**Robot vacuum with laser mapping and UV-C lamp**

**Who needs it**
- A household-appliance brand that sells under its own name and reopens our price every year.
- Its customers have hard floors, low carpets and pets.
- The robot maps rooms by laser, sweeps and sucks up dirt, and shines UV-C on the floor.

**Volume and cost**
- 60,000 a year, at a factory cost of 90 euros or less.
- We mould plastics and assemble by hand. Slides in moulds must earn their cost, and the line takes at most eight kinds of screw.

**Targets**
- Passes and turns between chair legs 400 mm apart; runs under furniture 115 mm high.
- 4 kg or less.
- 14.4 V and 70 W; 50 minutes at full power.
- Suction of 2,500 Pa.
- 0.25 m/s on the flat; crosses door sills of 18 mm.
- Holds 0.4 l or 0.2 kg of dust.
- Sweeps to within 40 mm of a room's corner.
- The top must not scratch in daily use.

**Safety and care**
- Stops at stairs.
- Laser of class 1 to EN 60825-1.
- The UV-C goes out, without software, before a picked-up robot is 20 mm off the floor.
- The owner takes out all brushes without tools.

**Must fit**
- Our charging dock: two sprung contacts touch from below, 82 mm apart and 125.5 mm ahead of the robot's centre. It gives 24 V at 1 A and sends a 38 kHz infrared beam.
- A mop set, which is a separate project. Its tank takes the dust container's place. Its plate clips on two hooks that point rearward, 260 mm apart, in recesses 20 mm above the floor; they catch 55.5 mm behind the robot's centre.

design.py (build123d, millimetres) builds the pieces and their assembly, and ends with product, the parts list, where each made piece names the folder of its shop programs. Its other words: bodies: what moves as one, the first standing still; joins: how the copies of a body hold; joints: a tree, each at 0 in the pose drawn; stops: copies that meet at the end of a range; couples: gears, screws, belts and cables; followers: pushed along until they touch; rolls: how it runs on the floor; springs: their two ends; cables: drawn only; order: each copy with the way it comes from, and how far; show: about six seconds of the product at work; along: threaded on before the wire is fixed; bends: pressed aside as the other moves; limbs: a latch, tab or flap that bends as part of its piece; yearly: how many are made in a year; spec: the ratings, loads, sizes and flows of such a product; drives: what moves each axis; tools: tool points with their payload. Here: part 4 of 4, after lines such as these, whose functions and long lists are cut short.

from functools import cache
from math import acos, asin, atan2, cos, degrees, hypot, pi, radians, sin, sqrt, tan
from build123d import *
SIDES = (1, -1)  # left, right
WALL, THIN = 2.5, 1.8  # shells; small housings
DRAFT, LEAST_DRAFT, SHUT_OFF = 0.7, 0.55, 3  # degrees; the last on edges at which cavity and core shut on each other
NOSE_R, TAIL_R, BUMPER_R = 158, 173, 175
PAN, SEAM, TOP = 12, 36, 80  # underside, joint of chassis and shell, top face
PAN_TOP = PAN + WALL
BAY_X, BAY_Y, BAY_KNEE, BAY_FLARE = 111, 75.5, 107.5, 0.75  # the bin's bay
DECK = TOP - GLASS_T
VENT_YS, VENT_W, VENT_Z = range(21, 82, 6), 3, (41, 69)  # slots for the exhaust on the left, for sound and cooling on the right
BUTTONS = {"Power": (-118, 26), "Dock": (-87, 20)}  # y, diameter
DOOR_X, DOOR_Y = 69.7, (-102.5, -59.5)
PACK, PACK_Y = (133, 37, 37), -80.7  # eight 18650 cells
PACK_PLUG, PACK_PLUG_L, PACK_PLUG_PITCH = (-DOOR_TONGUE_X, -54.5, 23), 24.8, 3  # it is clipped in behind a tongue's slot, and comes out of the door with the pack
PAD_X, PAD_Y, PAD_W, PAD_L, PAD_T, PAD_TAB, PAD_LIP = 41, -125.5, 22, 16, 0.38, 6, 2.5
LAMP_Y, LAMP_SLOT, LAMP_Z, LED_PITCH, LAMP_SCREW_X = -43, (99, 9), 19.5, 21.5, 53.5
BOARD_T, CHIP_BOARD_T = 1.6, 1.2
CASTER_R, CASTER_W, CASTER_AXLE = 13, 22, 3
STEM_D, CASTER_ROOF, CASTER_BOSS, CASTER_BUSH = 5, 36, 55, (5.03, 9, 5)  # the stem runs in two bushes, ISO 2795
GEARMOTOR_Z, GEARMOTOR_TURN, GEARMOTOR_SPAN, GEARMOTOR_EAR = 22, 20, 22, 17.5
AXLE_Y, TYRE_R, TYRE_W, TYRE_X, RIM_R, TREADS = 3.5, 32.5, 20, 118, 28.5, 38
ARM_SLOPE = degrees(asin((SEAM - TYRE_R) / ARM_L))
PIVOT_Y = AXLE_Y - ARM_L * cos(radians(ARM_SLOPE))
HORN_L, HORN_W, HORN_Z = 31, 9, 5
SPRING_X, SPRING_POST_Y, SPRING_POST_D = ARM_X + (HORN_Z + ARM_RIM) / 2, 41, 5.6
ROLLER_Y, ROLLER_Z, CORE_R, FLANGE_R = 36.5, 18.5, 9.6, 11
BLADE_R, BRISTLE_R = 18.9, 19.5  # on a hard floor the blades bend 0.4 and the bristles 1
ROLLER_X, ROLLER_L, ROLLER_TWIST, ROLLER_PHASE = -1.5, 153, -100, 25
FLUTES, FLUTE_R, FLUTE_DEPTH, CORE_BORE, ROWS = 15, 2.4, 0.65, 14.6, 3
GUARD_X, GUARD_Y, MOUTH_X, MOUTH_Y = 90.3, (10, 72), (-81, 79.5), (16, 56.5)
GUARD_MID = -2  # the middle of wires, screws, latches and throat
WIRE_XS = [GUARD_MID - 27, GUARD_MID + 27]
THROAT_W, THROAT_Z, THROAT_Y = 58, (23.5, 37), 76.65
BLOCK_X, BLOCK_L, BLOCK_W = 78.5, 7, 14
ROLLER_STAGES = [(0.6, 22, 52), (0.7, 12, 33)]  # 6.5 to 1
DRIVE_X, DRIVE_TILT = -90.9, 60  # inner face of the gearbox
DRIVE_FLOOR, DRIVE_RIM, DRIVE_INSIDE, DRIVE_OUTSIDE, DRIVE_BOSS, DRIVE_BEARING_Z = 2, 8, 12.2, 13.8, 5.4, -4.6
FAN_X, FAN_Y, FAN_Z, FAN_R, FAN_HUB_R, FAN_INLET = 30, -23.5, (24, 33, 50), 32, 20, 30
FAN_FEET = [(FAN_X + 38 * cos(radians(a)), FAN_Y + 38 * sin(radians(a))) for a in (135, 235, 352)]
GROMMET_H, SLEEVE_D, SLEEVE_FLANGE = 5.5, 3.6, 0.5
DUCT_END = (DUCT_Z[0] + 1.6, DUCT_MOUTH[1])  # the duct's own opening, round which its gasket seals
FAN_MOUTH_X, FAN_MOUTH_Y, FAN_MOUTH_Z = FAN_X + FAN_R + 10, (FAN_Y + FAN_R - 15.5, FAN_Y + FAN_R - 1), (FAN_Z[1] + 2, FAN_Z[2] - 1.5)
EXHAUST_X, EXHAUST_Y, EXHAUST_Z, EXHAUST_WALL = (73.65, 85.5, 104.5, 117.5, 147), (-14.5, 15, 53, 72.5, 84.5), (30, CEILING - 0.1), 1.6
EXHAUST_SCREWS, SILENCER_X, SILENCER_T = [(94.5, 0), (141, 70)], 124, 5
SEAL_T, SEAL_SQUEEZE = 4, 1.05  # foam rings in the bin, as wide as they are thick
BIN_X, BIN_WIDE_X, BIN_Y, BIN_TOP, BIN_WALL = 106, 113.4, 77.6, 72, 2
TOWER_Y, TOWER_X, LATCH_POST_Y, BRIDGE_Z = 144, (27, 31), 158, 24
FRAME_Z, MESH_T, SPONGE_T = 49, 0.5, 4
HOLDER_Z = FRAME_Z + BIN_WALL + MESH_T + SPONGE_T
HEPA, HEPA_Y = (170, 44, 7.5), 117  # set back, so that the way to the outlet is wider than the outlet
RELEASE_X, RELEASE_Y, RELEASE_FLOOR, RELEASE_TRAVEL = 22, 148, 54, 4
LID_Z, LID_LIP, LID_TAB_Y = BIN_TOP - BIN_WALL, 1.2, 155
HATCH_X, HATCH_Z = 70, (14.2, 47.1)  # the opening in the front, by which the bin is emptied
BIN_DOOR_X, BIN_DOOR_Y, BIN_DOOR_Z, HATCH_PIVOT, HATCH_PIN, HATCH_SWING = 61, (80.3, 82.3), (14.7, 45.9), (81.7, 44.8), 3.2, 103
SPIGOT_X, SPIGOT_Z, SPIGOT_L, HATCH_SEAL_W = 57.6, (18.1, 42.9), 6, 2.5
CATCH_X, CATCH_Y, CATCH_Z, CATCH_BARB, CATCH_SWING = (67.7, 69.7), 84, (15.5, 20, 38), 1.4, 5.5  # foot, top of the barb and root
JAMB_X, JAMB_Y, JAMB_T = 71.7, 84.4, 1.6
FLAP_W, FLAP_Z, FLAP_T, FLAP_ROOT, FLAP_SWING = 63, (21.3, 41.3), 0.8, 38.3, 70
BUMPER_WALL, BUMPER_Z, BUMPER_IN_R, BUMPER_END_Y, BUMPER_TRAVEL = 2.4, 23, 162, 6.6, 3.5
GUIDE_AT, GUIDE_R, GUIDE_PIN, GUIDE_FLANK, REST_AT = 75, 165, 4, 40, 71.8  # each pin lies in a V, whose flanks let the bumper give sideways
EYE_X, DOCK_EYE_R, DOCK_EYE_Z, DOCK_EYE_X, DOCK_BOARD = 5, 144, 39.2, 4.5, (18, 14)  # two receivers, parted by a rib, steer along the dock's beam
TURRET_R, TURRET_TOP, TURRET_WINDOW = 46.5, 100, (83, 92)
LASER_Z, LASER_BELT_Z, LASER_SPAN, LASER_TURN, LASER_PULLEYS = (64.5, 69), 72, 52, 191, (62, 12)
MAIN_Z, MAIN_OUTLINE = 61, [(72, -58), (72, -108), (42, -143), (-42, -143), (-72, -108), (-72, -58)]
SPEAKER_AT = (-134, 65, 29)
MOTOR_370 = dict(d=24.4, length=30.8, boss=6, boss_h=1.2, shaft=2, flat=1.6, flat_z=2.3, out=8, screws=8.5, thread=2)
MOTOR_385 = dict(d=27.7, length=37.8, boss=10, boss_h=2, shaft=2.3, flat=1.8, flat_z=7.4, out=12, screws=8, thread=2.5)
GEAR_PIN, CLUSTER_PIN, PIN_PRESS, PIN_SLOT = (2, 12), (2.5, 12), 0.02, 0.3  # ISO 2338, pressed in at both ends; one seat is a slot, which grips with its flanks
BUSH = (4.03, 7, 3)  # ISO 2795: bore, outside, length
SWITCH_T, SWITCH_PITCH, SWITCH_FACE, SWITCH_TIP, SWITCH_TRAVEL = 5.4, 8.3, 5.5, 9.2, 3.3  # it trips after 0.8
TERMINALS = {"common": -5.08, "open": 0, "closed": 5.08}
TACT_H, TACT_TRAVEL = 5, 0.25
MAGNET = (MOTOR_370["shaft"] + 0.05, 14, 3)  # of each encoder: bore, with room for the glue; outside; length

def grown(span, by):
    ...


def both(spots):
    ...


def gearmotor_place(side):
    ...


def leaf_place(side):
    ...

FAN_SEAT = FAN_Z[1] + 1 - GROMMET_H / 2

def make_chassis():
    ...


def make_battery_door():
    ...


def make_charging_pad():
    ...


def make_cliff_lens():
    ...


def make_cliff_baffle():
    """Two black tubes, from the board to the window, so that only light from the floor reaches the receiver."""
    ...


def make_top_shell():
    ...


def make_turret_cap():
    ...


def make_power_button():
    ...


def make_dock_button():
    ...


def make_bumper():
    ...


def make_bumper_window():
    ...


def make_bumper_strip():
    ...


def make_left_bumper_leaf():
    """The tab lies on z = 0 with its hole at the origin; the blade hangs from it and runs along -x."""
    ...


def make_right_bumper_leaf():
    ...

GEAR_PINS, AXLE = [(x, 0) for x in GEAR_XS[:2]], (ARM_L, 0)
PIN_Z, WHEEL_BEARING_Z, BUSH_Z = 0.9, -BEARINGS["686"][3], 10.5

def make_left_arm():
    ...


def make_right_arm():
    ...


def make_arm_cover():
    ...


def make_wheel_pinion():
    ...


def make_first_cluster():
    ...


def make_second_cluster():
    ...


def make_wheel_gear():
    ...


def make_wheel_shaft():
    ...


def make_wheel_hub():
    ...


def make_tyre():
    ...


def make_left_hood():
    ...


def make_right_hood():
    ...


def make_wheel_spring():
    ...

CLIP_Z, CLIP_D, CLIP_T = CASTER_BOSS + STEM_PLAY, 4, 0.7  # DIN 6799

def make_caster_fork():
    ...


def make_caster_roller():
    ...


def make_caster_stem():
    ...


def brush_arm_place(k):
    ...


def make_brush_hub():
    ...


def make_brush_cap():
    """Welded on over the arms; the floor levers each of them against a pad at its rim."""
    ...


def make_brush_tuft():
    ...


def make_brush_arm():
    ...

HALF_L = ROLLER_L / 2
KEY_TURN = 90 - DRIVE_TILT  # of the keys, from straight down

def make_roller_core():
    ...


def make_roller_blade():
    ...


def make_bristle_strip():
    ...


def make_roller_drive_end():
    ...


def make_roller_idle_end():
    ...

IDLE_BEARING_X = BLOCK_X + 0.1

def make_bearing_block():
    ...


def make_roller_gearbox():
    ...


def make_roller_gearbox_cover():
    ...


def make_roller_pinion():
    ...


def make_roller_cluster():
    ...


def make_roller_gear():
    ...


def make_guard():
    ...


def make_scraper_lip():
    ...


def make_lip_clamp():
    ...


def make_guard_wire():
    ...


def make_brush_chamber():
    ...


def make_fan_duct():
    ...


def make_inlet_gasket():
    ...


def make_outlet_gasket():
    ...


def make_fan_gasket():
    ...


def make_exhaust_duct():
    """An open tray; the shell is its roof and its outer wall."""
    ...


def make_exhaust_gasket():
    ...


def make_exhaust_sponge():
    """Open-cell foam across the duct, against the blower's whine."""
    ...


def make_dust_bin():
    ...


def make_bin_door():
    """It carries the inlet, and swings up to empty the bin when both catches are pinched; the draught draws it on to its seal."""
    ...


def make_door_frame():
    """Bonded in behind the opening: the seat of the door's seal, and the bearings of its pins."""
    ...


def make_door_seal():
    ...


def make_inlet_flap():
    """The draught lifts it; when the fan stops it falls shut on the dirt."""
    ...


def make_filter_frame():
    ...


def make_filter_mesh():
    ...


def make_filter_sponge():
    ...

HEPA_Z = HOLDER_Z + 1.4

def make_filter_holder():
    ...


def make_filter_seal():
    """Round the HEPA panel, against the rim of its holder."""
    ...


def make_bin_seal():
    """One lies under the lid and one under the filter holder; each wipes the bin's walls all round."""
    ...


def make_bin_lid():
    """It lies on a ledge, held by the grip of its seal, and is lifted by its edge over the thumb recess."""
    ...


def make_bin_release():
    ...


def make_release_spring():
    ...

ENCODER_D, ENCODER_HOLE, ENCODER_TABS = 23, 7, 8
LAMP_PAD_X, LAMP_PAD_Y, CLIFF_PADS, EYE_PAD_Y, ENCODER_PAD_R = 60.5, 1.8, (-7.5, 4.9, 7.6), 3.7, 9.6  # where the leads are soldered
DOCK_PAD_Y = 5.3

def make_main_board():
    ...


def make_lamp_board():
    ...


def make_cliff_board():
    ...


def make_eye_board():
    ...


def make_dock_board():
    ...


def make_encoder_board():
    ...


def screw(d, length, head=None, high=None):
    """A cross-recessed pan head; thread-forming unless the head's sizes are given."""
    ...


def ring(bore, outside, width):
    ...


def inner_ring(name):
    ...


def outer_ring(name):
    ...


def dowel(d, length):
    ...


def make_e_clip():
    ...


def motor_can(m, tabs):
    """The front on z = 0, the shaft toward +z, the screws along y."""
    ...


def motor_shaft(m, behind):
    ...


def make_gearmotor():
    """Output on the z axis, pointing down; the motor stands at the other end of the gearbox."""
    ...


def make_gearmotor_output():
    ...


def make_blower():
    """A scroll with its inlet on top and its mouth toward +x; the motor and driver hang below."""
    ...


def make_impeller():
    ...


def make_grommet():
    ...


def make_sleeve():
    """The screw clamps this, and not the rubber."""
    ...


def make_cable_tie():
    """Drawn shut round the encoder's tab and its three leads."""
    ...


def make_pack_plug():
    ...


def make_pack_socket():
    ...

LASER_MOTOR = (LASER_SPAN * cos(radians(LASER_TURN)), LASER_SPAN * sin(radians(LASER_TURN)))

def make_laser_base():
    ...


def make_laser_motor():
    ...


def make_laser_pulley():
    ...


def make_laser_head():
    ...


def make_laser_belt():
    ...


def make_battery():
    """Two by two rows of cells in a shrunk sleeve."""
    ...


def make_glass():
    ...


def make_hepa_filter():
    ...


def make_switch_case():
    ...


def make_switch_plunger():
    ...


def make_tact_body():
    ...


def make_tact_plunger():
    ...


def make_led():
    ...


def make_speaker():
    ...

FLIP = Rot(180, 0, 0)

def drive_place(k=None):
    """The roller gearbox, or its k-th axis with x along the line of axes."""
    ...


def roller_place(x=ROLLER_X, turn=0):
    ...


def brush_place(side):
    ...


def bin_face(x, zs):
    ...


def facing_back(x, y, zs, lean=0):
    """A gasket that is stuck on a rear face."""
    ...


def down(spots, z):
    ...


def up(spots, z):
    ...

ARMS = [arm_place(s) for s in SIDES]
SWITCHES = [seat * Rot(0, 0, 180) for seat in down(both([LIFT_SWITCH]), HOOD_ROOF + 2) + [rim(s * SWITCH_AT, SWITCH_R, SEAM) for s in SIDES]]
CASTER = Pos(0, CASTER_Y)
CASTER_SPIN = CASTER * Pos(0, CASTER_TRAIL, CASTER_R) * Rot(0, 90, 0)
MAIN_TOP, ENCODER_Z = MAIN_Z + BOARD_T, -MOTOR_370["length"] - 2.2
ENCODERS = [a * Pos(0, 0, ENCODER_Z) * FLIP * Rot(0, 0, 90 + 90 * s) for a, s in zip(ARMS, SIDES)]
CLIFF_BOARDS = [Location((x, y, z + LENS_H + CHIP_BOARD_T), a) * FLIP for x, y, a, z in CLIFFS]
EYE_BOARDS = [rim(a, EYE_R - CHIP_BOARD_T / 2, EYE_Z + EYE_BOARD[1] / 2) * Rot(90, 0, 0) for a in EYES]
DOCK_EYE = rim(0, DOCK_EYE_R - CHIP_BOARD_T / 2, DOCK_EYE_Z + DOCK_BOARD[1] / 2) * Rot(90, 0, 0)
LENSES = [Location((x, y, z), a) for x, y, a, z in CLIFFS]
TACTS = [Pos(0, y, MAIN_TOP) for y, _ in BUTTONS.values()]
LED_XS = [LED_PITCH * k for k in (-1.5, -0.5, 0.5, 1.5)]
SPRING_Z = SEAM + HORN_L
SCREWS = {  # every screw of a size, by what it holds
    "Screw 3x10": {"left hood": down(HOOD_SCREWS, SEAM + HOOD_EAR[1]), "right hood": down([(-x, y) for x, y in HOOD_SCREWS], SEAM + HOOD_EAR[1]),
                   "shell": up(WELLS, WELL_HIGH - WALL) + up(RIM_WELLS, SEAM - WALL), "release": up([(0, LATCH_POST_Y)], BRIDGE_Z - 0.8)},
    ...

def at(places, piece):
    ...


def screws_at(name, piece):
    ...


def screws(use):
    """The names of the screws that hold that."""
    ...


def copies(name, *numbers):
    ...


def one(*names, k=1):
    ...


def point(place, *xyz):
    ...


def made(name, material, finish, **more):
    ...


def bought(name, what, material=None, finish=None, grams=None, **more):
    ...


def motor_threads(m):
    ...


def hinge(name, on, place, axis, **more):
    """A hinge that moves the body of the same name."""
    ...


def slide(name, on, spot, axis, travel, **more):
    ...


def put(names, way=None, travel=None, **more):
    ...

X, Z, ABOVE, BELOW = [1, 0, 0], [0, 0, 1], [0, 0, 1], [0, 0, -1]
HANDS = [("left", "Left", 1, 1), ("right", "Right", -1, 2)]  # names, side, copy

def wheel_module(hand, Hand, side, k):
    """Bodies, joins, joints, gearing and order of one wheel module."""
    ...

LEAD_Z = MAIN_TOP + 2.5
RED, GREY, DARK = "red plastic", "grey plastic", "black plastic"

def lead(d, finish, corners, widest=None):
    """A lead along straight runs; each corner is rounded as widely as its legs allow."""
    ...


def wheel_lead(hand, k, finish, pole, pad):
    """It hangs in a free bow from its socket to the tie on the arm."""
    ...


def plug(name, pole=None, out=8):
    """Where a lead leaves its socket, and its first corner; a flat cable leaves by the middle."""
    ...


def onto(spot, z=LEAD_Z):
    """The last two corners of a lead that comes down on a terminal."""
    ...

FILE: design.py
def dropped(corners, z):
    return [*corners, (*corners[-1][:2], z)]


def side_leads(hand, side, k):
    terminal = lambda switch, name: tuple(Vector(point(SWITCHES[switch], TERMINALS[name], -4.2, SWITCH_T / 2)) + (0, 0, 0.6))
    eye, front_eye = [point(EYE_BOARDS[j], 0, EYE_PAD_Y, -0.55) for j in (k + 2, k)]
    cliff, over = point(CLIFF_BOARDS[k + 1], CLIFF_PADS[1], 0, 0), SPRING_Z - 0.5
    wheel = [(RED, 1, "MA"), (DARK, 2, "MB"), (GREY, 3, "OUT")]  # the motor's two wires, and the encoder's flat cable
    leads = [*[wheel_lead(hand, k, *core) for core in wheel],
             lead(1, GREY, plug(f"{hand} cliff") + [(0.98 * cliff[0], 0.98 * cliff[1], LEAD_Z), cliff]), lead(1, GREY, plug(f"{hand} eye") + onto(eye)),
             lead(1, GREY, plug(f"{hand} front eye", out=6.5) + onto(front_eye, MAIN_Z - 4))]
    for j, (finish, lift, bump) in enumerate(((RED, "closed", "open"), (DARK, "common", "common"))):  # a dropped wheel or a broken lead opens the lift circuit
        leads += [lead(0.9, finish, plug(f"{hand} wheel", 6 - 2 * j) + [(terminal(k, lift)[0], -52, over), *onto(terminal(k, lift), over)]),
                  lead(0.9, finish, plug(f"{hand} bumper", j + 1) + onto(terminal(k + 2, bump))),
                  lead(1.1, finish, plug(f"{hand} brush", j + 1)[:1] + onto(point(gearmotor_place(side), side * (8 - 16 * j), GEARMOTOR_SPAN, 33)))]  # the right one is wired to turn the other way
    return leads

def middle_leads():
    cliff, dock = point(CLIFF_BOARDS[0], CLIFF_PADS[1], 0, 0), point(DOCK_EYE, DOCK_EYE_X, DOCK_PAD_Y, -0.55)
    leads = [lead(1, GREY, plug("front cliff", out=7.5) + [(-14, -151, 55), (-14, -151.4, 32), *onto(cliff, 32)]),  # clear of the dock's receivers
             lead(1.1, GREY, dropped(plug("dock", out=7.5), 57.5) + [(dock[0], dock[1], 57.5), dock])]
    for pole, finish in enumerate((RED, DARK, GREY, RED, DARK), 1):  # a long loop, to be plugged in while the shell is held above
        corners = dropped(plug("laser", pole, 4.5), 26)
        leads.append(lead(0.9, finish, [*corners, *onto((corners[0][0], 2, LASER_Z[0]), 26)]))
    for pole, (d, finish, lane) in enumerate(((1.7, RED, (-64.2, 16.6)), (0.9, GREY, (-62.6, 16.9)), (1.7, DARK, (-62.3, 18.9))), 1):
        x, y, bend = PACK_PLUG[0] - (pole - 2) * PACK_PLUG_PITCH, PACK_PLUG[1], 5.6
        low, high = grown((PACK_PLUG[2], PACK_PLUG[2] + PACK_PLUG_L), bend)
        tail = [(x + 2.5, y - 10.2, 17.1), (x + 16, *lane), (58 - 7 * pole, *lane), (63 - 7 * pole, PACK_Y + 15, low)]  # long enough to plug the pack in while it lies outside
        leads.append(lead(d, finish, [*dropped(plug("battery", pole, 27), high), (x, y, high), (x, y, low), *tail], bend))
    for pole, (d, finish) in enumerate(((0.9, GREY), (0.9, GREY), (1.6, DARK), (1.6, RED)), 1):
        corners, hub = dropped(plug("fan", pole, 11), FAN_Z[0] + 2 + pole), Vector(FAN_X, FAN_Y, FAN_Z[0] + 2 + pole)
        leads.append(lead(d, finish, [*corners, tuple(hub + (Vector(corners[-1]) - hub).normalized() * FAN_HUB_R)]))
    for pole, (finish, s) in enumerate(((RED, 1), (DARK, -1)), 1):
        roller, spin, voice = point(drive_place(2), 9 * s, 0, -MOTOR_385["length"] - 4.4), (LASER_MOTOR[0] + 8 * s, LASER_MOTOR[1]), Pos(*SPEAKER_AT) * Pos(s, 0)
        leads += [lead(1.1, finish, dropped(plug("pads", pole, 5), 56.5) + [(x, -139, 56.5) for x in (-17, 24) if s < 0] + onto((-s * (PAD_X - PAD_W / 2 + 2), PAD_Y, PAN_TOP + 0.2), 56.5)),
                  lead(0.9, finish, plug("lamp", pole)[:1] + onto((LAMP_PAD_X, LAMP_Y - s * LAMP_PAD_Y, LAMP_Z + BOARD_T))),
                  lead(1.5, finish, dropped(plug("roller", pole, 10), 40) + [(s - 38, -4, 40), (s - 38, *roller[1:]), roller]),
                  lead(0.9, finish, [(*spin, LASER_Z[1] - WALL - 14.8), (*spin, 46), *onto((-26, -8 - 2 * s, LASER_Z[0]), 46)]),
                  lead(0.9, finish, plug("speaker", pole, 12) + [(s - 84, -40, 69.5), (s - 88, 30, 69.5), *onto(point(voice, 0, -18, -2.5), 69.5), point(voice, 0, -8.9, -2.5)])]
    return leads


if __name__ == "__main__":
    wheel_motor, gear_pin, brush_arm = motor_can(MOTOR_370, ENCODER_TABS), dowel(*GEAR_PIN), make_brush_arm()
    brush_arms = [brush_place(s) * brush_arm_place(k) for s in SIDES for k in range(3)]
    rows = [ROLLER_PHASE + 360 * k / ROWS for k in range(ROWS)]
    assembly = Compound(children=[
        make_chassis(),  # Chassis-1
        make_top_shell(),  # Top shell-1
        Pos(0, 0, DECK + 0.1) * make_glass(),  # Top glass-1
        make_turret_cap(),  # Turret cap-1
        Pos(0, BUTTONS["Power"][0]) * make_power_button(),  # Power button-1
        Pos(0, BUTTONS["Dock"][0]) * make_dock_button(),  # Dock button-1
        make_battery_door(),  # Battery door-1
        Pos(0, PACK_Y, PAN_TOP + 1 + PACK[2] / 2) * make_battery(),  # Battery-1
        Pos(*PACK_PLUG) * make_pack_plug(),  # Battery plug-1
        Pos(*PACK_PLUG) * make_pack_socket(),  # Battery socket-1
        *at(down(both([(PAD_X, PAD_Y)]), PAN - 0.2), make_charging_pad()),  # Charging pad
        *at(LENSES, make_cliff_lens()),  # Cliff lens
        *at(LENSES, make_cliff_baffle()),  # Cliff baffle
        *at(CLIFF_BOARDS, make_cliff_board()),  # Cliff board
        *at(EYE_BOARDS, make_eye_board()),  # Eye board
        DOCK_EYE * make_dock_board(),  # Dock board-1
        Pos(0, LAMP_Y, LAMP_Z + BOARD_T) * FLIP * make_lamp_board(),  # Lamp board-1
        *at(up([(x, LAMP_Y) for x in LED_XS], LAMP_Z), make_led()),  # UV LED
        Pos(0, 0, MAIN_Z) * make_main_board(),  # Main board-1
        *at(TACTS, make_tact_body()),  # Tact switch
        *at(TACTS, make_tact_plunger()),  # Tact plunger
        Pos(*SPEAKER_AT) * make_speaker(),  # Speaker-1
        *at(SWITCHES, make_switch_case()),  # Switch case
        *at(SWITCHES, make_switch_plunger()),  # Switch plunger

        make_bumper(),  # Bumper-1
        make_bumper_window(),  # Bumper window-1
        make_bumper_strip(),  # Bumper strip-1
        leaf_place(1) * make_left_bumper_leaf(),  # Left bumper leaf-1
        leaf_place(-1) * make_right_bumper_leaf(),  # Right bumper leaf-1

        make_left_hood(),  # Left hood-1
        make_right_hood(),  # Right hood-1
        ARMS[0] * make_left_arm(),  # Left arm-1
        ARMS[1] * make_right_arm(),  # Right arm-1
        *at(ARMS, make_arm_cover()),  # Arm cover
        *at(ARMS, wheel_motor),  # Wheel motor
        *at(ARMS, motor_shaft(MOTOR_370, 9)),  # Wheel motor shaft
        *at(ENCODERS, make_encoder_board()),  # Encoder board
        *at(ENCODERS, make_cable_tie()),  # Cable tie
        *at([a * Pos(0, 0, ENCODER_Z - 6.4) for a in ARMS], ring(*MAGNET)),  # Encoder magnet
        *at(ARMS, make_wheel_pinion()),  # Wheel pinion
        *at([a * Pos(*s, PIN_Z) for a in ARMS for s in GEAR_PINS], gear_pin),  # Gear pin
        *at([a * Pos(*GEAR_PINS[0]) for a in ARMS], make_first_cluster()),  # First cluster
        *at([a * Pos(*GEAR_PINS[1]) for a in ARMS], make_second_cluster()),  # Second cluster
        *at([a * Pos(*AXLE) for a in ARMS], make_wheel_gear()),  # Wheel gear
        *at([a * Pos(*AXLE) for a in ARMS], make_wheel_shaft()),  # Wheel shaft
        *at([a * Pos(*AXLE, WHEEL_BEARING_Z) for a in ARMS], inner_ring("686")),  # Wheel bearing inner
        *at([a * Pos(*AXLE, WHEEL_BEARING_Z) for a in ARMS], outer_ring("686")),  # Wheel bearing outer
        *at([a * Pos(*AXLE, BUSH_Z) for a in ARMS], ring(*BUSH)),  # Wheel bush
        *at([a * Pos(*AXLE) * Rot(0, 0, -s * ARM_SLOPE) for a, s in zip(ARMS, SIDES)], make_wheel_hub()),  # Wheel hub
        *at([Pos(s * TYRE_X, AXLE_Y, TYRE_R) * Rot(0, 90, 0) for s in SIDES], make_tyre()),  # Tyre
        *at([Pos(s * SPRING_X, PIVOT_Y + HORN_W / 2, SPRING_Z) * Rot(-90, 0, 0) for s in SIDES], make_wheel_spring()),  # Wheel spring

        CASTER * make_caster_fork(),  # Caster fork-1
        CASTER * make_caster_stem(),  # Caster stem-1
        *at([CASTER * Pos(0, 0, z) for z in (CASTER_ROOF, CASTER_BOSS - CASTER_BUSH[2])], ring(*CASTER_BUSH)),  # Caster bush
        CASTER * Pos(0, 0, CLIP_Z) * Rot(0, 0, 180) * make_e_clip(),  # Caster clip-1
        CASTER_SPIN * make_caster_roller(),  # Caster roller-1
        CASTER_SPIN * Pos(0, 0, -15) * dowel(CASTER_AXLE, 30),  # Caster axle-1

        *at([gearmotor_place(s) for s in SIDES], make_gearmotor()),  # Brush gearmotor
        *at([brush_place(s) * Pos(0, 0, GEARMOTOR_Z) for s in SIDES], make_gearmotor_output()),  # Brush gearmotor output
        *at([brush_place(s) for s in SIDES], make_brush_hub()),  # Brush hub
        *at([brush_place(s) for s in SIDES], make_brush_cap()),  # Brush cap
        *at(brush_arms, brush_arm),  # Brush arm
        *at(brush_arms, make_brush_tuft()),  # Brush tuft

        make_brush_chamber(),  # Brush chamber-1
        drive_place() * make_roller_gearbox(),  # Roller gearbox-1
        drive_place() * make_roller_gearbox_cover(),  # Roller gearbox cover-1
        drive_place(2) * motor_can(MOTOR_385, 9),  # Roller motor-1
        drive_place(2) * motor_shaft(MOTOR_385, 1.5),  # Roller motor shaft-1
        drive_place(2) * make_roller_pinion(),  # Roller pinion-1
        drive_place(1) * dowel(*CLUSTER_PIN),  # Cluster pin-1
        drive_place(1) * make_roller_cluster(),  # Roller cluster-1
        drive_place(0) * make_roller_gear(),  # Roller gear-1
        drive_place(0) * Pos(0, 0, DRIVE_BEARING_Z) * inner_ring("6800"),  # Drive bearing inner-1
        drive_place(0) * Pos(0, 0, DRIVE_BEARING_Z) * outer_ring("6800"),  # Drive bearing outer-1
        roller_place(turn=ROLLER_PHASE) * make_roller_core(),  # Roller core-1
        *at([roller_place(turn=a) for a in rows], make_bristle_strip()),  # Bristle strip
        *at([roller_place(turn=a - 360 / FLUTES) for a in rows], make_roller_blade()),  # Roller blade
        drive_place(0) * Pos(0, 0, DRIVE_X - ROLLER_X + HALF_L) * make_roller_drive_end(),  # Roller drive end-1
        roller_place(ROLLER_X + HALF_L, KEY_TURN) * make_roller_idle_end(),  # Roller idle end-1
        roller_place(ROLLER_X + HALF_L - 7.6) * dowel(4, 16),  # Roller axle-1
        roller_place(IDLE_BEARING_X) * inner_ring("684"),  # Idle bearing inner-1
        roller_place(IDLE_BEARING_X) * outer_ring("684"),  # Idle bearing outer-1
        roller_place(BLOCK_X) * make_bearing_block(),  # Bearing block-1
        make_guard(),  # Guard-1
        make_scraper_lip(),  # Scraper lip-1
        make_lip_clamp(),  # Lip clamp-1
        *at([Pos(x, 0) for x in WIRE_XS], make_guard_wire()),  # Guard wire

        Pos(FAN_X, FAN_Y) * make_blower(),  # Blower-1
        Pos(FAN_X, FAN_Y) * make_impeller(),  # Impeller-1
        *at(down(FAN_FEET, FAN_SEAT + GROMMET_H / 2), make_grommet()),  # Fan grommet
        *at(down(FAN_FEET, FAN_SEAT), make_sleeve()),  # Grommet sleeve
        Pos(FAN_X, FAN_Y, FAN_Z[2]) * make_fan_gasket(),  # Fan gasket-1
        make_fan_duct(),  # Fan duct-1
        make_exhaust_duct(),  # Exhaust duct-1
        Pos(EXHAUST_X[0] + (EXHAUST_Z[1] - sum(FAN_MOUTH_Z) / 2) * tan(radians(LEAST_DRAFT)), sum(FAN_MOUTH_Y) / 2, sum(FAN_MOUTH_Z) / 2) * Rot(0, -90 - LEAST_DRAFT, 0) * Rot(0, 0, 90) * make_exhaust_gasket(),  # Exhaust gasket-1
        Plane.YZ.offset(SILENCER_X).location * make_exhaust_sponge(),  # Exhaust sponge-1

        make_laser_base(),  # Laser base-1
        make_laser_head(),  # Laser head-1
        Pos(*LASER_MOTOR) * make_laser_motor(),  # Laser motor-1
        Pos(*LASER_MOTOR) * make_laser_pulley(),  # Laser pulley-1
        Location((0, 0, LASER_BELT_Z), LASER_TURN) * make_laser_belt(),  # Laser belt-1

        make_dust_bin(),  # Dust bin-1
        make_door_frame(),  # Door frame-1
        make_bin_door(),  # Bin door-1
        facing_back(0, BIN_DOOR_Y[1], SPIGOT_Z) * make_door_seal(),  # Door seal-1
        Plane.XZ.offset(-BIN_DOOR_Y[1] - FLAP_T).location * make_inlet_flap(),  # Inlet flap-1
        make_filter_frame(),  # Filter frame-1
        Pos(0, 0, FRAME_Z + BIN_WALL) * make_filter_mesh(),  # Filter mesh-1
        Pos(0, 0, HOLDER_Z - SPONGE_T) * make_filter_sponge(),  # Filter sponge-1
        make_filter_holder(),  # Filter holder-1
        Pos(0, HEPA_Y, HEPA_Z) * make_hepa_filter(),  # HEPA filter-1
        Pos(0, HEPA_Y, HEPA_Z) * make_filter_seal(),  # Filter seal-1
        *at([Pos(0, 0, z - SEAL_T) for z in (HOLDER_Z, LID_Z)], make_bin_seal()),  # Bin seal
        make_bin_lid(),  # Bin lid-1
        make_bin_release(),  # Bin release-1
        Pos(0, LATCH_POST_Y, BRIDGE_Z + BIN_WALL) * make_release_spring(),  # Release spring-1
        Pos(0, LATCH_POST_Y, BRIDGE_Z - 0.8) * ring(3.2, 9, 0.8),  # Release washer-1
        facing_back(GUARD_MID, THROAT_Y, THROAT_Z, LEAST_DRAFT) * make_inlet_gasket(),  # Inlet gasket-1
        bin_face(FAN_X, DUCT_END) * make_outlet_gasket(),  # Outlet gasket-1

        *screws_at("Screw 3x10", screw(3, 10)),  # Screw 3x10
        *screws_at("Screw 2.6x8", screw(2.6, 8)),  # Screw 2.6x8
        *screws_at("Screw 2.6x12", screw(2.6, 12)),  # Screw 2.6x12
        *screws_at("Screw 2.2x6.5", screw(2.2, 6.5)),  # Screw 2.2x6.5
        *screws_at("Screw M2x4", screw(2, 4, 4, 1.6)),  # Screw M2x4
        *screws_at("Screw M2.5x5", screw(2.5, 5, 5, 2.1)),  # Screw M2.5x5
    ])

BLACK, BLUE, WHITE, POM = "#3b3a42 plastic", "#5cc4ee plastic", "white plastic", "acetal (POM)"
WHEEL_MOTOR = "brushed DC motor 370, 12 V, 6000 rpm, 1.2 A stalled, with D-cut shaft and rear shaft"
ROLLER_MOTOR = "brush roller motor RS-385PH, brushed, 14.4 V, 11000 rpm, 4.3 A stalled, with D-cut shaft"
GEARMOTOR = "side brush gear motor 12 V 2 W, 50 to 1, 160 rpm, square output with a neck"
BLOWER = "brushless suction motor with centrifugal blower and driver, 14.4 V 46 W, 18000 rpm, 3300 Pa"
LASER = "laser distance scanner 5 V 2 W, class 1, 360 degrees, with motor and belt"
MICROSWITCH = "sealed long-stroke plunger microswitch 13.3 x 7 x 5.4, changeover, 1.2 N"  # it trips after 0.8; the bumper presses it 2.3 head-on and 2.6 at most, a dropped wheel 2.7
CONNECTOR = "latching three-pole wire connector, 3 mm pitch, 8.5 A"
TACT = "tactile switch 6 x 6 x 5, surface mount, 1.6 N"
MODULES = [wheel_module(*hand) for hand in HANDS]
wheels = lambda word: [entry for module in MODULES for entry in module[word]]
ROLLER_PARTS = [*one("Roller core", "Roller drive end", "Roller idle end", "Roller axle", "Idle bearing inner"), *copies("Bristle strip", 1, 2, 3), *copies("Roller blade", 1, 2, 3)]
PLUNGERS = ["left lift plunger", "right lift plunger", "left bumper plunger", "right bumper plunger"]
CATCHES = {"left catch": 1, "right catch": -1}

product = {
    "name": "Laser robot vacuum with UV-C lamp",
    "yearly": 60000,
    "pieces": {name: piece for entry in [
        *[made(n, "ABS", BLACK) for n in ("Chassis", "Top shell", "Turret cap", "Battery door", "Bumper", "Bumper strip", "Left hood", "Right hood", "Left arm", "Right arm", "Arm cover", "Brush chamber",
                                          "Roller gearbox", "Roller gearbox cover", "Guard", "Lip clamp", "Fan duct", "Exhaust duct", "Cliff baffle")],
        *[made(n, "ABS", BLUE) for n in ("Roller core", "Filter frame", "Filter holder")], *[made(n, POM, BLUE) for n in ("Brush hub", "Brush cap", "Roller drive end", "Roller idle end")],
        made("Wheel hub", "PA6", BLACK), made("Bearing block", POM, BLACK),
        *[made(n, "PC", "#b9bcc4 plastic") for n in ("Power button", "Dock button")], *[made(n, "PC", "clear") for n in ("Dust bin", "Bin lid", "Bin door", "Door frame", "Cliff lens")],
        made("Bumper window", "PC", "#16121c plastic"), made("Bin release", POM, "#6a6880 plastic"), made("Caster fork", POM, BLUE), made("Caster roller", "PA6", "black plastic"),
        *[made(n, POM, WHITE) for n in ("Wheel pinion", "Second cluster", "Roller pinion", "Roller gear")], *[made(n, "PA6", "#e6dcc0 plastic") for n in ("First cluster", "Wheel gear", "Roller cluster")],
        made("Tyre", "rubber NR", "#5a5a5e rubber"), made("Roller blade", "rubber NBR", "#38383c rubber"), made("Scraper lip", "rubber EPDM", "#38383c rubber"), made("Brush arm", "TPE", "black rubber"), made("Inlet flap", "rubber EPDM", "#c8c8cc rubber"),
        *[made(n, "foam", "black foam") for n in ("Inlet gasket", "Outlet gasket", "Fan gasket", "Exhaust gasket", "Bin seal", "Filter seal")], made("Door seal", "foam", "white foam"),
        *[made(n, "foam", "grey foam") for n in ("Filter sponge", "Exhaust sponge")], made("Filter mesh", "fabric", "#b4b2ba fabric"),
        *[made(n, "cold-heading steel C10C", "zinc steel") for n in ("Wheel shaft", "Caster stem")], made("Guard wire", "stainless steel 304", "stainless steel"),
        made("Wheel spring", "spring steel", "steel"), made("Release spring", "stainless steel 304", "stainless steel"), made("Charging pad", "brass C260", "nickel", set=True),
        *[made(n, "stainless spring steel 301", "stainless steel", flexible=True) for n in ("Left bumper leaf", "Right bumper leaf")],
        *[made(n, "FR4", "green") for n in ("Main board", "Cliff board", "Eye board", "Dock board", "Encoder board")], made("Lamp board", "FR4", "white"),
        bought("Top glass", "tempered glass 3 mm, cut to size, black behind", "glass", "#101014 paint", 490),
        bought("Battery", "lithium-ion pack 14.4 V 5200 mAh, 8 x 18650, with protection board, thermistor and fuse", "cells", "blue plastic", 400),
        bought("Wheel motor", WHEEL_MOTOR, "steel", "zinc steel", 50, threads=motor_threads(MOTOR_370)), bought("Wheel motor shaft", WHEEL_MOTOR, "steel", "steel", 1.2),
        bought("Roller motor", ROLLER_MOTOR, "steel", "zinc steel", 74, threads=motor_threads(MOTOR_385)), bought("Roller motor shaft", ROLLER_MOTOR, "steel", "steel", 1.7),
        bought("Brush gearmotor", GEARMOTOR, "steel", "#d8d6cc plastic", 48), bought("Brush gearmotor output", GEARMOTOR, "steel", "steel", 4.8),
        bought("Blower", BLOWER, "PBT-GF30", "black plastic", 150), bought("Impeller", BLOWER, "PBT-GF30", "grey plastic", 15),
        bought("Laser base", LASER, "ABS", "black plastic", 75), bought("Laser head", LASER, "ABS", "black plastic", 72), bought("Laser motor", LASER, "steel", "zinc steel", 21.6),
        bought("Laser pulley", LASER, POM, WHITE, 0.7), bought("Laser belt", LASER, "rubber", "black rubber", 0.5, flexible=True),
        bought("Switch case", MICROSWITCH, "pbt", "black plastic", 0.65), bought("Switch plunger", MICROSWITCH, "pom", "red plastic", 0.05),
        bought("Tact switch", TACT, "pa6", "black plastic", 0.25), bought("Tact plunger", TACT, "pom", "grey plastic", 0.034),
        bought("UV LED", "UV-C LED 3939, 275 nm, 6 V, 100 mA at most", "ceramic", "#e0d65a plastic", 0.06), bought("Speaker", "mylar voice speaker, 28 mm, 8 ohm, 0.5 W", "steel", "zinc steel", 5.5),
        bought("Encoder magnet", "plastic-bonded ferrite ring magnet 14 x 2 x 3, 8 poles", "ferrite", "dark grey", 1.7), bought("HEPA filter", "pleated HEPA filter panel 170 x 44 x 7.5, washable", "PET", "white", 12),
        bought("Brush tuft", "nylon bristle tuft, 58 long", "PA6", "black plastic", 0.4, flexible=True), bought("Bristle strip", f"nylon strip brush {BRISTLE_R - CORE_R + FLUTE_DEPTH:.1f} high, {ROLLER_L} long", "PA6", "black plastic", 2.5, flexible=True),
        bought("Battery plug", CONNECTOR, "pa6", "white plastic", 0.7), bought("Battery socket", CONNECTOR, "pa6", "white plastic", 1.1),
        bought("Cable tie", "nylon tie, 2.5 wide, cut off", "pa6", "white plastic", 0.2, flexible=True), bought("Grommet sleeve", "flanged spacer sleeve 2.8 x 3.6 x 5.5", "steel", "zinc steel", 0.35),
        bought("Wheel bush", "sintered bronze bush 4 x 7 x 3", "sintered bronze", "bronze", 0.5), bought("Caster bush", "sintered bronze bush 5 x 9 x 5", "sintered bronze", "bronze", 1.5),
        bought("Fan grommet", "rubber grommet 8 x 3.6, for a 2 mm lug", "rubber", "black rubber", 0.25), bought("Release washer", "large washer ISO 7093, M3", "steel", "zinc steel", 0.35),
        *[bought(f"{n} bearing {part}", f"BEARING {size}") for n, size in (("Wheel", 686), ("Drive", 6800), ("Idle", 684)) for part in ("inner", "outer")],
        bought("Gear pin", "ISO2338 2x12"), bought("Cluster pin", "ISO2338 2.5x12"), bought("Caster axle", "ISO2338 3x30"), bought("Roller axle", "ISO2338 4x16"), bought("Caster clip", "DIN6799 4"),
        *[bought(n, n.replace("Screw M", "ISO7045 M").replace("Screw", "TAPPING")) for n in SCREWS]] for name, piece in entry.items()},
    "bodies": {
        "body": ["Chassis-1"], **MODULES[0]["bodies"], **MODULES[1]["bodies"],
        "caster": one("Caster fork", "Caster stem", "Caster clip", "Caster axle"), "caster roller": one("Caster roller"),
        **{f"{hand} brush": [*one("Brush gearmotor output", "Brush hub", "Brush cap", k=k), *[f"{n}-{j}" for n in ("Brush arm", "Brush tuft") for j in range(3 * k - 2, 3 * k + 1)]] for hand, _, _, k in HANDS},
        "roller": [*ROLLER_PARTS, *one("Roller gear", "Drive bearing inner")], "roller cluster": one("Roller cluster"), "roller rotor": one("Roller motor shaft", "Roller pinion"),
        "fan": one("Impeller"), "laser": one("Laser head"), "laser rotor": one("Laser pulley"),
        "bumper": [*one("Bumper", "Bumper window", "Bumper strip"), *screws("strip")], **{name: copies("Switch plunger", k + 1) for k, name in enumerate(PLUNGERS)},
        "power button": ["Power button-1", "Tact plunger-1"], "dock button": ["Dock button-1", "Tact plunger-2"],
        "bin": one("Dust bin", "Filter frame", "Filter mesh", "Filter sponge", "Filter holder", "HEPA filter", "Filter seal", "Bin lid", "Door frame", "Outlet gasket", "Release spring") + copies("Bin seal", 1, 2),
        "bin door": one("Bin door", "Door seal", "Inlet flap"),
        "bin release": [*one("Bin release", "Release washer"), *screws("release")]},
    "joins": [
        *wheels("joins"), ["Top glass-1", "Top shell-1", "glue"], ["Speaker-1", "Chassis-1", "glue"], ["Bumper window-1", "Bumper-1", "glue"], ["Guard-1", "Chassis-1", "snap"], ["Battery socket-1", "Chassis-1", "snap"],
        *[[c, "Chassis-1", "snap"] for c in copies("Cliff lens", 1, 2, 3)],
        *[[c, "Chassis-1", "stake"] for c in copies("Charging pad", 1, 2)],
        *[[c, "Lamp board-1", "solder"] for c in copies("UV LED", 1, 2, 3, 4)], *[[c, "Main board-1", "solder"] for c in copies("Tact switch", 1, 2)],
        ["Caster stem-1", "Caster fork-1", "press"], ["Caster axle-1", "Caster fork-1", "snap"], ["Caster clip-1", "Caster stem-1", "snap"], *[[c, "Chassis-1", "press"] for c in copies("Caster bush", 1, 2)],
        *[[f"Switch case-{k + 1}", seat, "press"] for k, seat in enumerate(one("Left hood", "Right hood", "Chassis", "Chassis"))],
        *[[*one("Brush hub", other, k=k), how] for k in (1, 2) for other, how in (("Brush gearmotor output", "snap"), ("Brush cap", "weld"))],
        *[join for j in range(1, 7) for join in ([*one("Brush arm", "Brush tuft", k=j), "overmould"], [f"Brush arm-{j}", f"Brush hub-{(j + 2) // 3}", "press"])],
        *[[*one(a, b), "press"] for a, b in (("Roller pinion", "Roller motor shaft"), ("Cluster pin", "Roller gearbox"), ("Cluster pin", "Roller gearbox cover"), ("Drive bearing outer", "Roller gearbox"), ("Roller gear", "Drive bearing inner"),
                                             ("Roller drive end", "Roller core"), ("Roller idle end", "Roller core"), ("Roller axle", "Roller idle end"), ("Idle bearing inner", "Roller axle"), ("Idle bearing outer", "Bearing block"))],
        *[[f"{n}-{k}", "Roller core-1", "glue"] for n in ("Bristle strip", "Roller blade") for k in (1, 2, 3)],
        ["Fan gasket-1", "Blower-1", "glue"], ["Exhaust gasket-1", "Exhaust duct-1", "glue"], ["Inlet gasket-1", "Brush chamber-1", "glue"], ["Outlet gasket-1", "Dust bin-1", "glue"], ["Filter mesh-1", "Filter frame-1", "glue"],
        ["Door frame-1", "Dust bin-1", "glue"], ["Door seal-1", "Bin door-1", "glue"], ["Inlet flap-1", "Bin door-1", "glue"],
        ["Filter seal-1", "HEPA filter-1", "glue"], ["Bin seal-1", "Filter holder-1", "glue"], ["Bin seal-2", "Bin lid-1", "glue"],
        ["Filter seal-1", "Filter holder-1", "press"], *[[c, "Dust bin-1", "press"] for c in copies("Bin seal", 1, 2)]],  # the foam only grips, and is pulled out by hand

    "joints": [
        *wheels("joints"), hinge("caster", "body", CASTER * Pos(0, 0, (CASTER_ROOF + CASTER_BOSS) / 2), Z), hinge("caster roller", "caster", CASTER_SPIN, X),
        *[hinge(f"{hand} brush", "body", brush_place(side) * Pos(0, 0, GEARMOTOR_Z), [0, 0, -side]) for hand, _, side, _ in HANDS],
        hinge("roller", "body", drive_place(0), X), hinge("roller cluster", "body", drive_place(1) * Pos(0, 0, 7), X), hinge("roller rotor", "body", drive_place(2), X),
        hinge("fan", "body", Pos(FAN_X, FAN_Y, FAN_Z[1]), BELOW), hinge("laser", "body", Pos(0, 0, LASER_BELT_Z), Z), hinge("laser rotor", "body", Pos(*LASER_MOTOR, LASER_Z[0]), Z),
        slide("bumper", "body", [0, -GUIDE_R, SEAM], [0, 1, 0], BUMPER_TRAVEL),  # a knock from one side moves it 2 sideways, up the flanks of its seats, and works that side's switch
        *[slide(name, "body", point(place, 0, SWITCH_FACE, SWITCH_T / 2), point(Rot(place.orientation), 0, -1, 0), SWITCH_TRAVEL) for name, place in zip(PLUNGERS, SWITCHES)],
        *[slide(f"{name.lower()} button", "body", [0, y, DECK], BELOW, TACT_TRAVEL, holds_by=one("Tact switch", "Tact plunger", k=k + 1)) for k, (name, (y, _)) in enumerate(BUTTONS.items())],
        slide("bin", "body", [0, BAY_KNEE, SEAM], [0, 1, 0], 100, comes_out=True, after={"bin release": RELEASE_TRAVEL}),
        slide("bin release", "bin", [0, LATCH_POST_Y, RELEASE_FLOOR], BELOW, RELEASE_TRAVEL),
        hinge("bin door", "bin", Pos(0, *HATCH_PIVOT), [-1, 0, 0], range=[0, HATCH_SWING], holds_by="hand", after={"bin release": RELEASE_TRAVEL, "bin": 100, **dict.fromkeys(CATCHES, CATCH_SWING)})],
    "limbs": [
        *[{"name": name, "of": "Bin door-1", "box": [[min(xs), BIN_Y, HATCH_Z[0]], [max(xs), CATCH_Y + 0.1, CATCH_Z[2]]], "at": [side * sum(CATCH_X) / 2, HATCH_PIVOT[0], CATCH_Z[2]], "axis": [0, side, 0], "range": [0, CATCH_SWING]}
          for name, side in CATCHES.items() for xs in [(side * (BIN_DOOR_X + 1), side * JAMB_X)]],
        {"name": "inlet flap", "of": "Inlet flap-1", "box": [[GUARD_MID - FLAP_W, FLAP_Z[0] - 1, -1], [GUARD_MID + FLAP_W, FLAP_ROOT, FLAP_T + 1]], "at": [GUARD_MID, BIN_DOOR_Y[1] + FLAP_T, FLAP_ROOT], "axis": X, "range": [0, FLAP_SWING]}],
    "stops": [*wheels("stops"), *[{"joint": "bumper", "at": a, "between": one("Bumper", "Chassis")} for a in (0, BUMPER_TRAVEL)],
              {"joint": "bin release", "at": 0, "between": one("Release washer", "Dust bin")}, {"joint": "bin release", "at": RELEASE_TRAVEL, "between": one("Bin release", "Dust bin")},
              {"joint": "bin door", "at": HATCH_SWING, "between": one("Bin door", "Dust bin")}],
    "couples": [*wheels("couples"),
                # The roller's gears, the cluster's bore and its thrust faces get a plastic-safe PAO grease before the cover goes on
                {"follows": "roller cluster", "drive": "roller", "ratio": -ROLLER_STAGES[1][2] / ROLLER_STAGES[1][1], "between": one("Roller cluster", "Roller gear")},
                {"follows": "roller rotor", "drive": "roller cluster", "ratio": -ROLLER_STAGES[0][2] / ROLLER_STAGES[0][1], "between": one("Roller pinion", "Roller cluster")},
                {"follows": "laser rotor", "drive": "laser", "between": one("Laser pulley", "Laser head"), "belt": "Laser belt-1"}],
    "followers": [{"joint": name, "between": [f"Switch plunger-{k + 1}", presser], "toward": -1} for k, (name, presser) in enumerate(zip(PLUNGERS, one("Left arm", "Right arm", "Bumper", "Bumper")))],
    "bends": [one("Left bumper leaf", "Bumper"), one("Right bumper leaf", "Bumper")],
    "springs": [*wheels("springs"), {"copy": "Release spring-1", "from": ["bin", [0, LATCH_POST_Y, BRIDGE_Z + BIN_WALL]], "to": ["bin release", [0, LATCH_POST_Y, RELEASE_FLOOR]]}],
    "rolls": {"along": [0, -1, 0], "wheels": [["left wheel", "Tyre-1"], ["right wheel", "Tyre-2"], ["caster roller", "Caster roller-1"]]},
    "drives": [*wheels("drives"),
               *[{"joint": f"{hand} brush", "by": one("Brush gearmotor", "Brush gearmotor output", k=k), "rated": 0.05, "peak": 0.2, "speed": 960} for hand, _, _, k in HANDS],
               {"joint": "roller", "by": one("Roller motor", "Roller motor shaft"), "rated": 0.045, "peak": 0.28, "speed": 7200},  # 8 mN m rated, 50 stalled; 6.5 to 1 at 87%
               {"joint": "fan", "by": one("Blower", "Impeller"), "rated": 0.017, "peak": 0.03, "speed": 108000},
               {"joint": "laser", "by": one("Laser motor", "Laser pulley"), "rated": 0.0027, "peak": 0.012, "speed": 1980}],
    "tools": [{"on": "Dust bin-1", "at": [0, 115, 30], "payload_kg": 0.2}],
    # Rails: the pack gives 14.4 V, 7 A through its protection board, the fuse and a main switch, which the power button turns on and the controller holds on or lets go.
    # An LT3652HV charges it by itself from the dock's 24 V, at 1 A to 16.8 V, and watches its thermistor; the dock also feeds the step-down, so a flat robot wakes on it.
    # A diode at the charger's input keeps the pack from feeding back into the step-down while the main switch is off.
    # The step-down makes 5 V, 2 A for laser and speaker, and a regulator 3.3 V, 0.8 A for controller, navigation computer with its radio, and sensors.
    # Wheel motors, 1.2 A: a DRV8871 each, by two wires; a flat cable beside them feeds the encoder from the pack. The 12 V motors are pulsed down to their rating.
    # Side brushes, 0.6 A, and roller, 4.3 A stalled: an AO3400A each, over a shunt by which a jam is found. Lamp, 0.08 A at most: an AO3400A.
    # Blower, 3.2 A: its own driver, with speed and tacho wires. Laser: 5 V, data, and an AO3400A for its motor.
    # Cliff and obstacle sensors are pulsed by an AO3400A, and read lit and dark at analogue inputs; the dock's receivers and the bumper switches reach digital inputs.
    # Either button, or a dropped wheel, has the controller stop all drives; an open lift circuit also shuts the lamp off without it.
    "cables": [*side_leads("left", 1, 0), *side_leads("right", -1, 1), *middle_leads()],
    "order": [
        *wheels("order"),
        {"group": "caster roller", "steps": [put(one("Caster roller")), put(one("Caster axle"), X, 30)]},
        {"group": "caster", "steps": [put(one("Caster fork")), put(one("Caster stem"), ABOVE, 12), put(["@caster roller"], BELOW, 25)]},
        {"group": "lamp", "steps": [put(one("Lamp board")), put(copies("UV LED", 1, 2, 3, 4), BELOW, 5)]},
        {"group": "main board", "steps": [put(one("Main board")), *[put(one("Tact switch", "Tact plunger", k=k), ABOVE, 5) for k in (1, 2)]]},
        {"group": "roller drive", "steps": [
            put(one("Roller gearbox")), put(one("Drive bearing outer", "Drive bearing inner"), [-1, 0, 0], 16), put(one("Roller motor", "Roller motor shaft"), X, 20), put(screws("roller motor"), [-1, 0, 0], 15),
            put(one("Roller gear", "Cluster pin", "Roller pinion"), [-1, 0, 0], 20), put(one("Roller cluster"), [-1, 0, 0], 15), put(one("Roller gearbox cover"), [-1, 0, 0], 10), put(screws("gearbox"), [-1, 0, 0], 12)]},
        {"group": "blower", "steps": [put(one("Blower", "Impeller")), put(copies("Fan grommet", 1, 2, 3), ABOVE, 10), put(copies("Grommet sleeve", 1, 2, 3), ABOVE, 10), put(one("Fan gasket"), ABOVE, 5)]},
        {"group": "exhaust", "steps": [put(one("Exhaust duct")), put(one("Exhaust gasket"), [-1, 0, 0], 5), put(one("Exhaust sponge"), ABOVE, 45)]},
        {"group": "chamber", "steps": [put(one("Brush chamber")), put(one("Inlet gasket"), [0, 1, 0], 8)]},
        *[{"group": f"lens {k}", "steps": [put(one("Cliff lens", k=k)), put(one("Cliff baffle", k=k), ABOVE, 8)]} for k in (1, 2, 3)],
        {"group": "top", "steps": [
            put(one("Top shell")), put(one("Turret cap"), ABOVE, 15), put(screws("cap"), BELOW, 15), put(one("Laser base", "Laser head", "Laser motor", "Laser pulley", "Laser belt"), BELOW, 65),
            put(screws("laser"), BELOW, 15)]},
        {"group": "bumper", "steps": [put(one("Bumper")), put(one("Bumper window"), [0, -1, 0], 100)]},
        {"group": "end block", "steps": [put(one("Bearing block")), put(one("Idle bearing outer", "Idle bearing inner"), [-1, 0, 0], 8)]},
        {"group": "roller", "steps": [
            put(one("Roller core")), *[put([f"{n}-{k + 1}"], [0, sin(radians(a)), -cos(radians(a))], 25) for n, lag in (("Bristle strip", 0), ("Roller blade", 360 / FLUTES)) for k in range(ROWS) for a in [ROLLER_PHASE + 360 * k / ROWS - lag]],
            put(one("Roller drive end"), [-1, 0, 0], 12), put(one("Roller idle end"), X, 12), put(one("Roller axle"), X, 14), put(["@end block"], X, 10)]},
        {"group": "guard", "steps": [put(one("Guard")), put(one("Scraper lip"), path=[[0, 0, 1], [0, -5, 18]]), put(copies("Guard wire", 1, 2), ABOVE, 25), put(one("Lip clamp"), ABOVE, 20), put(screws("guard"), BELOW, 12)]},
        *[{"group": group, "steps": [put(one(n)), put([seal], BELOW, 10)]} for group, n, seal in (("holder", "Filter holder", "Bin seal-1"), ("panel", "HEPA filter", "Filter seal-1"), ("lid", "Bin lid", "Bin seal-2"))],
        {"group": "door", "steps": [put(one("Bin door")), put(one("Inlet flap", "Door seal"), [0, 1, 0], 10)]},
        {"group": "hatch", "steps": [put(one("Door frame")), put(["@door"], [0, -1, 0], 12)]},
        {"group": "bin", "steps": [
            put(one("Dust bin")), put(["@hatch"], path=[[0, 6, 0], [0, 0, 65]]), *[put([n], ABOVE, 50) for n in (*one("Filter frame", "Filter mesh", "Filter sponge"), "@holder", "@panel", *one("Release spring", "Bin release"), "@lid")],
            put(one("Release washer"), BELOW, 15), put(screws("release"), BELOW, 25), put(one("Outlet gasket"), [0, -1, 0], 5)]},

        put(one("Chassis")), put(copies("Charging pad", 1, 2) + copies("Cliff board", 1, 2, 3), BELOW, 20), *[put([f"@lens {k}"], BELOW, 20) for k in (1, 2, 3)],
        put(copies("Caster bush", 1), BELOW, 30), put(copies("Caster bush", 2), ABOVE, 10),
        put(["@lamp"], ABOVE, 50), put(screws("lamp"), ABOVE, 50), put(one("Speaker"), ABOVE, 40), put(["@caster"], BELOW, 55), put(one("Caster clip"), path=[[0, -8, 0], [0, 0, 25]]),
        *[step for hand, Hand, _, k in HANDS for step in (
            put([f"@{hand} drive"], ABOVE, 70), put(one(f"{Hand} hood"), ABOVE, 45), put(screws(f"{hand} hood"), ABOVE, 45), put(one("Switch case", "Switch plunger", k=k), ABOVE, 20), put(copies("Wheel spring", k), ABOVE, 15),
            put(one("Brush gearmotor", "Brush gearmotor output", k=k), ABOVE, 70))],
        put(screws("springs") + screws("gearmotors"), ABOVE, 50), put(["@chamber"], ABOVE, 60), put(screws("chamber"), ABOVE, 55), put(["@roller drive"], ABOVE, 70), put(screws("drive"), ABOVE, 45),
        put(["@exhaust"], ABOVE, 50), put(screws("exhaust"), ABOVE, 50), put(["@blower"], ABOVE, 50), put(screws("fan"), ABOVE, 50), put(one("Fan duct"), ABOVE, 25), put(screws("duct"), ABOVE, 30),
        put(one("Left bumper leaf", "Right bumper leaf") + copies("Eye board", 1, 2, 3, 4) + one("Dock board"), ABOVE, 45), put(screws("leaves"), ABOVE, 45), *[put(one("Switch case", "Switch plunger", k=k), ABOVE, 40) for k in (3, 4)],
        put(["@main board"], ABOVE, 20), put(screws("main board"), ABOVE, 20),
        put(["@bin"], [0, 1, 0], 100),
        put(["@top"], ABOVE, 45), put(screws("shell"), BELOW, 50),
        put(["@bumper"], ABOVE, 65), put(one("Bumper strip"), BELOW, 35), put(screws("strip"), BELOW, 30), put(one("Power button", "Dock button"), ABOVE, 15), put(one("Top glass"), ABOVE, 25),
        put(one("Battery plug", "Battery socket"), path=[[0, -15, 0], [0, 0, -45]]), put(one("Battery"), BELOW, 55), put(one("Battery door"), [0, -1, -0.3], 20, turn={"at": [0, DOOR_Y[1], PAN], "axis": X, "angle": 25}), put(screws("door"), BELOW, 20),
        put(["@roller"], path=[[4.6, 0, 0], [0, 0, -45]]), put(["@guard"], path=[[0, 1.6, 0], [0, 0, -30]], turn={"at": [0, GUARD_Y[0], PAN], "axis": X, "angle": -25}),
        put(["@left brush"], BELOW, 15), put(["@right brush"], BELOW, 15)],
    "show": [
        {"move": {"laser": 720, "fan": 1440, "left brush": 360, "right brush": 360, "roller": 720}, "light": True, "seconds": 1, "steady": True},
        {"move": {"roll": 400, "laser": 2520, "fan": 5040, "left brush": 1260, "right brush": 1260, "roller": 2520}, "seconds": 2.5, "steady": True},
        {"move": {"bumper": BUMPER_TRAVEL}, "seconds": 0.3},
        {"move": {"roll": 300, "bumper": 0, "laser": 3240, "fan": 6480, "left brush": 1620, "right brush": 1620, "roller": 3240}, "seconds": 1},
        {"move": {"bin release": RELEASE_TRAVEL}, "seconds": 0.3}, {"move": {"bin": 45}, "seconds": 0.8}],
    "spec": {"size": [None, None, TURRET_TOP], "grams": 3350, "volts": 14.4, "watts": 70,
             "flows": [{"of": "air", "in": [GUARD_MID, MOUTH_Y[0] + 2, PAN + 1], "out": [sqrt(TAIL_R ** 2 - VENT_YS[2] ** 2) - 1.5, VENT_YS[2], sum(VENT_Z) / 2], "open": {"inlet flap": FLAP_SWING}}]},
}
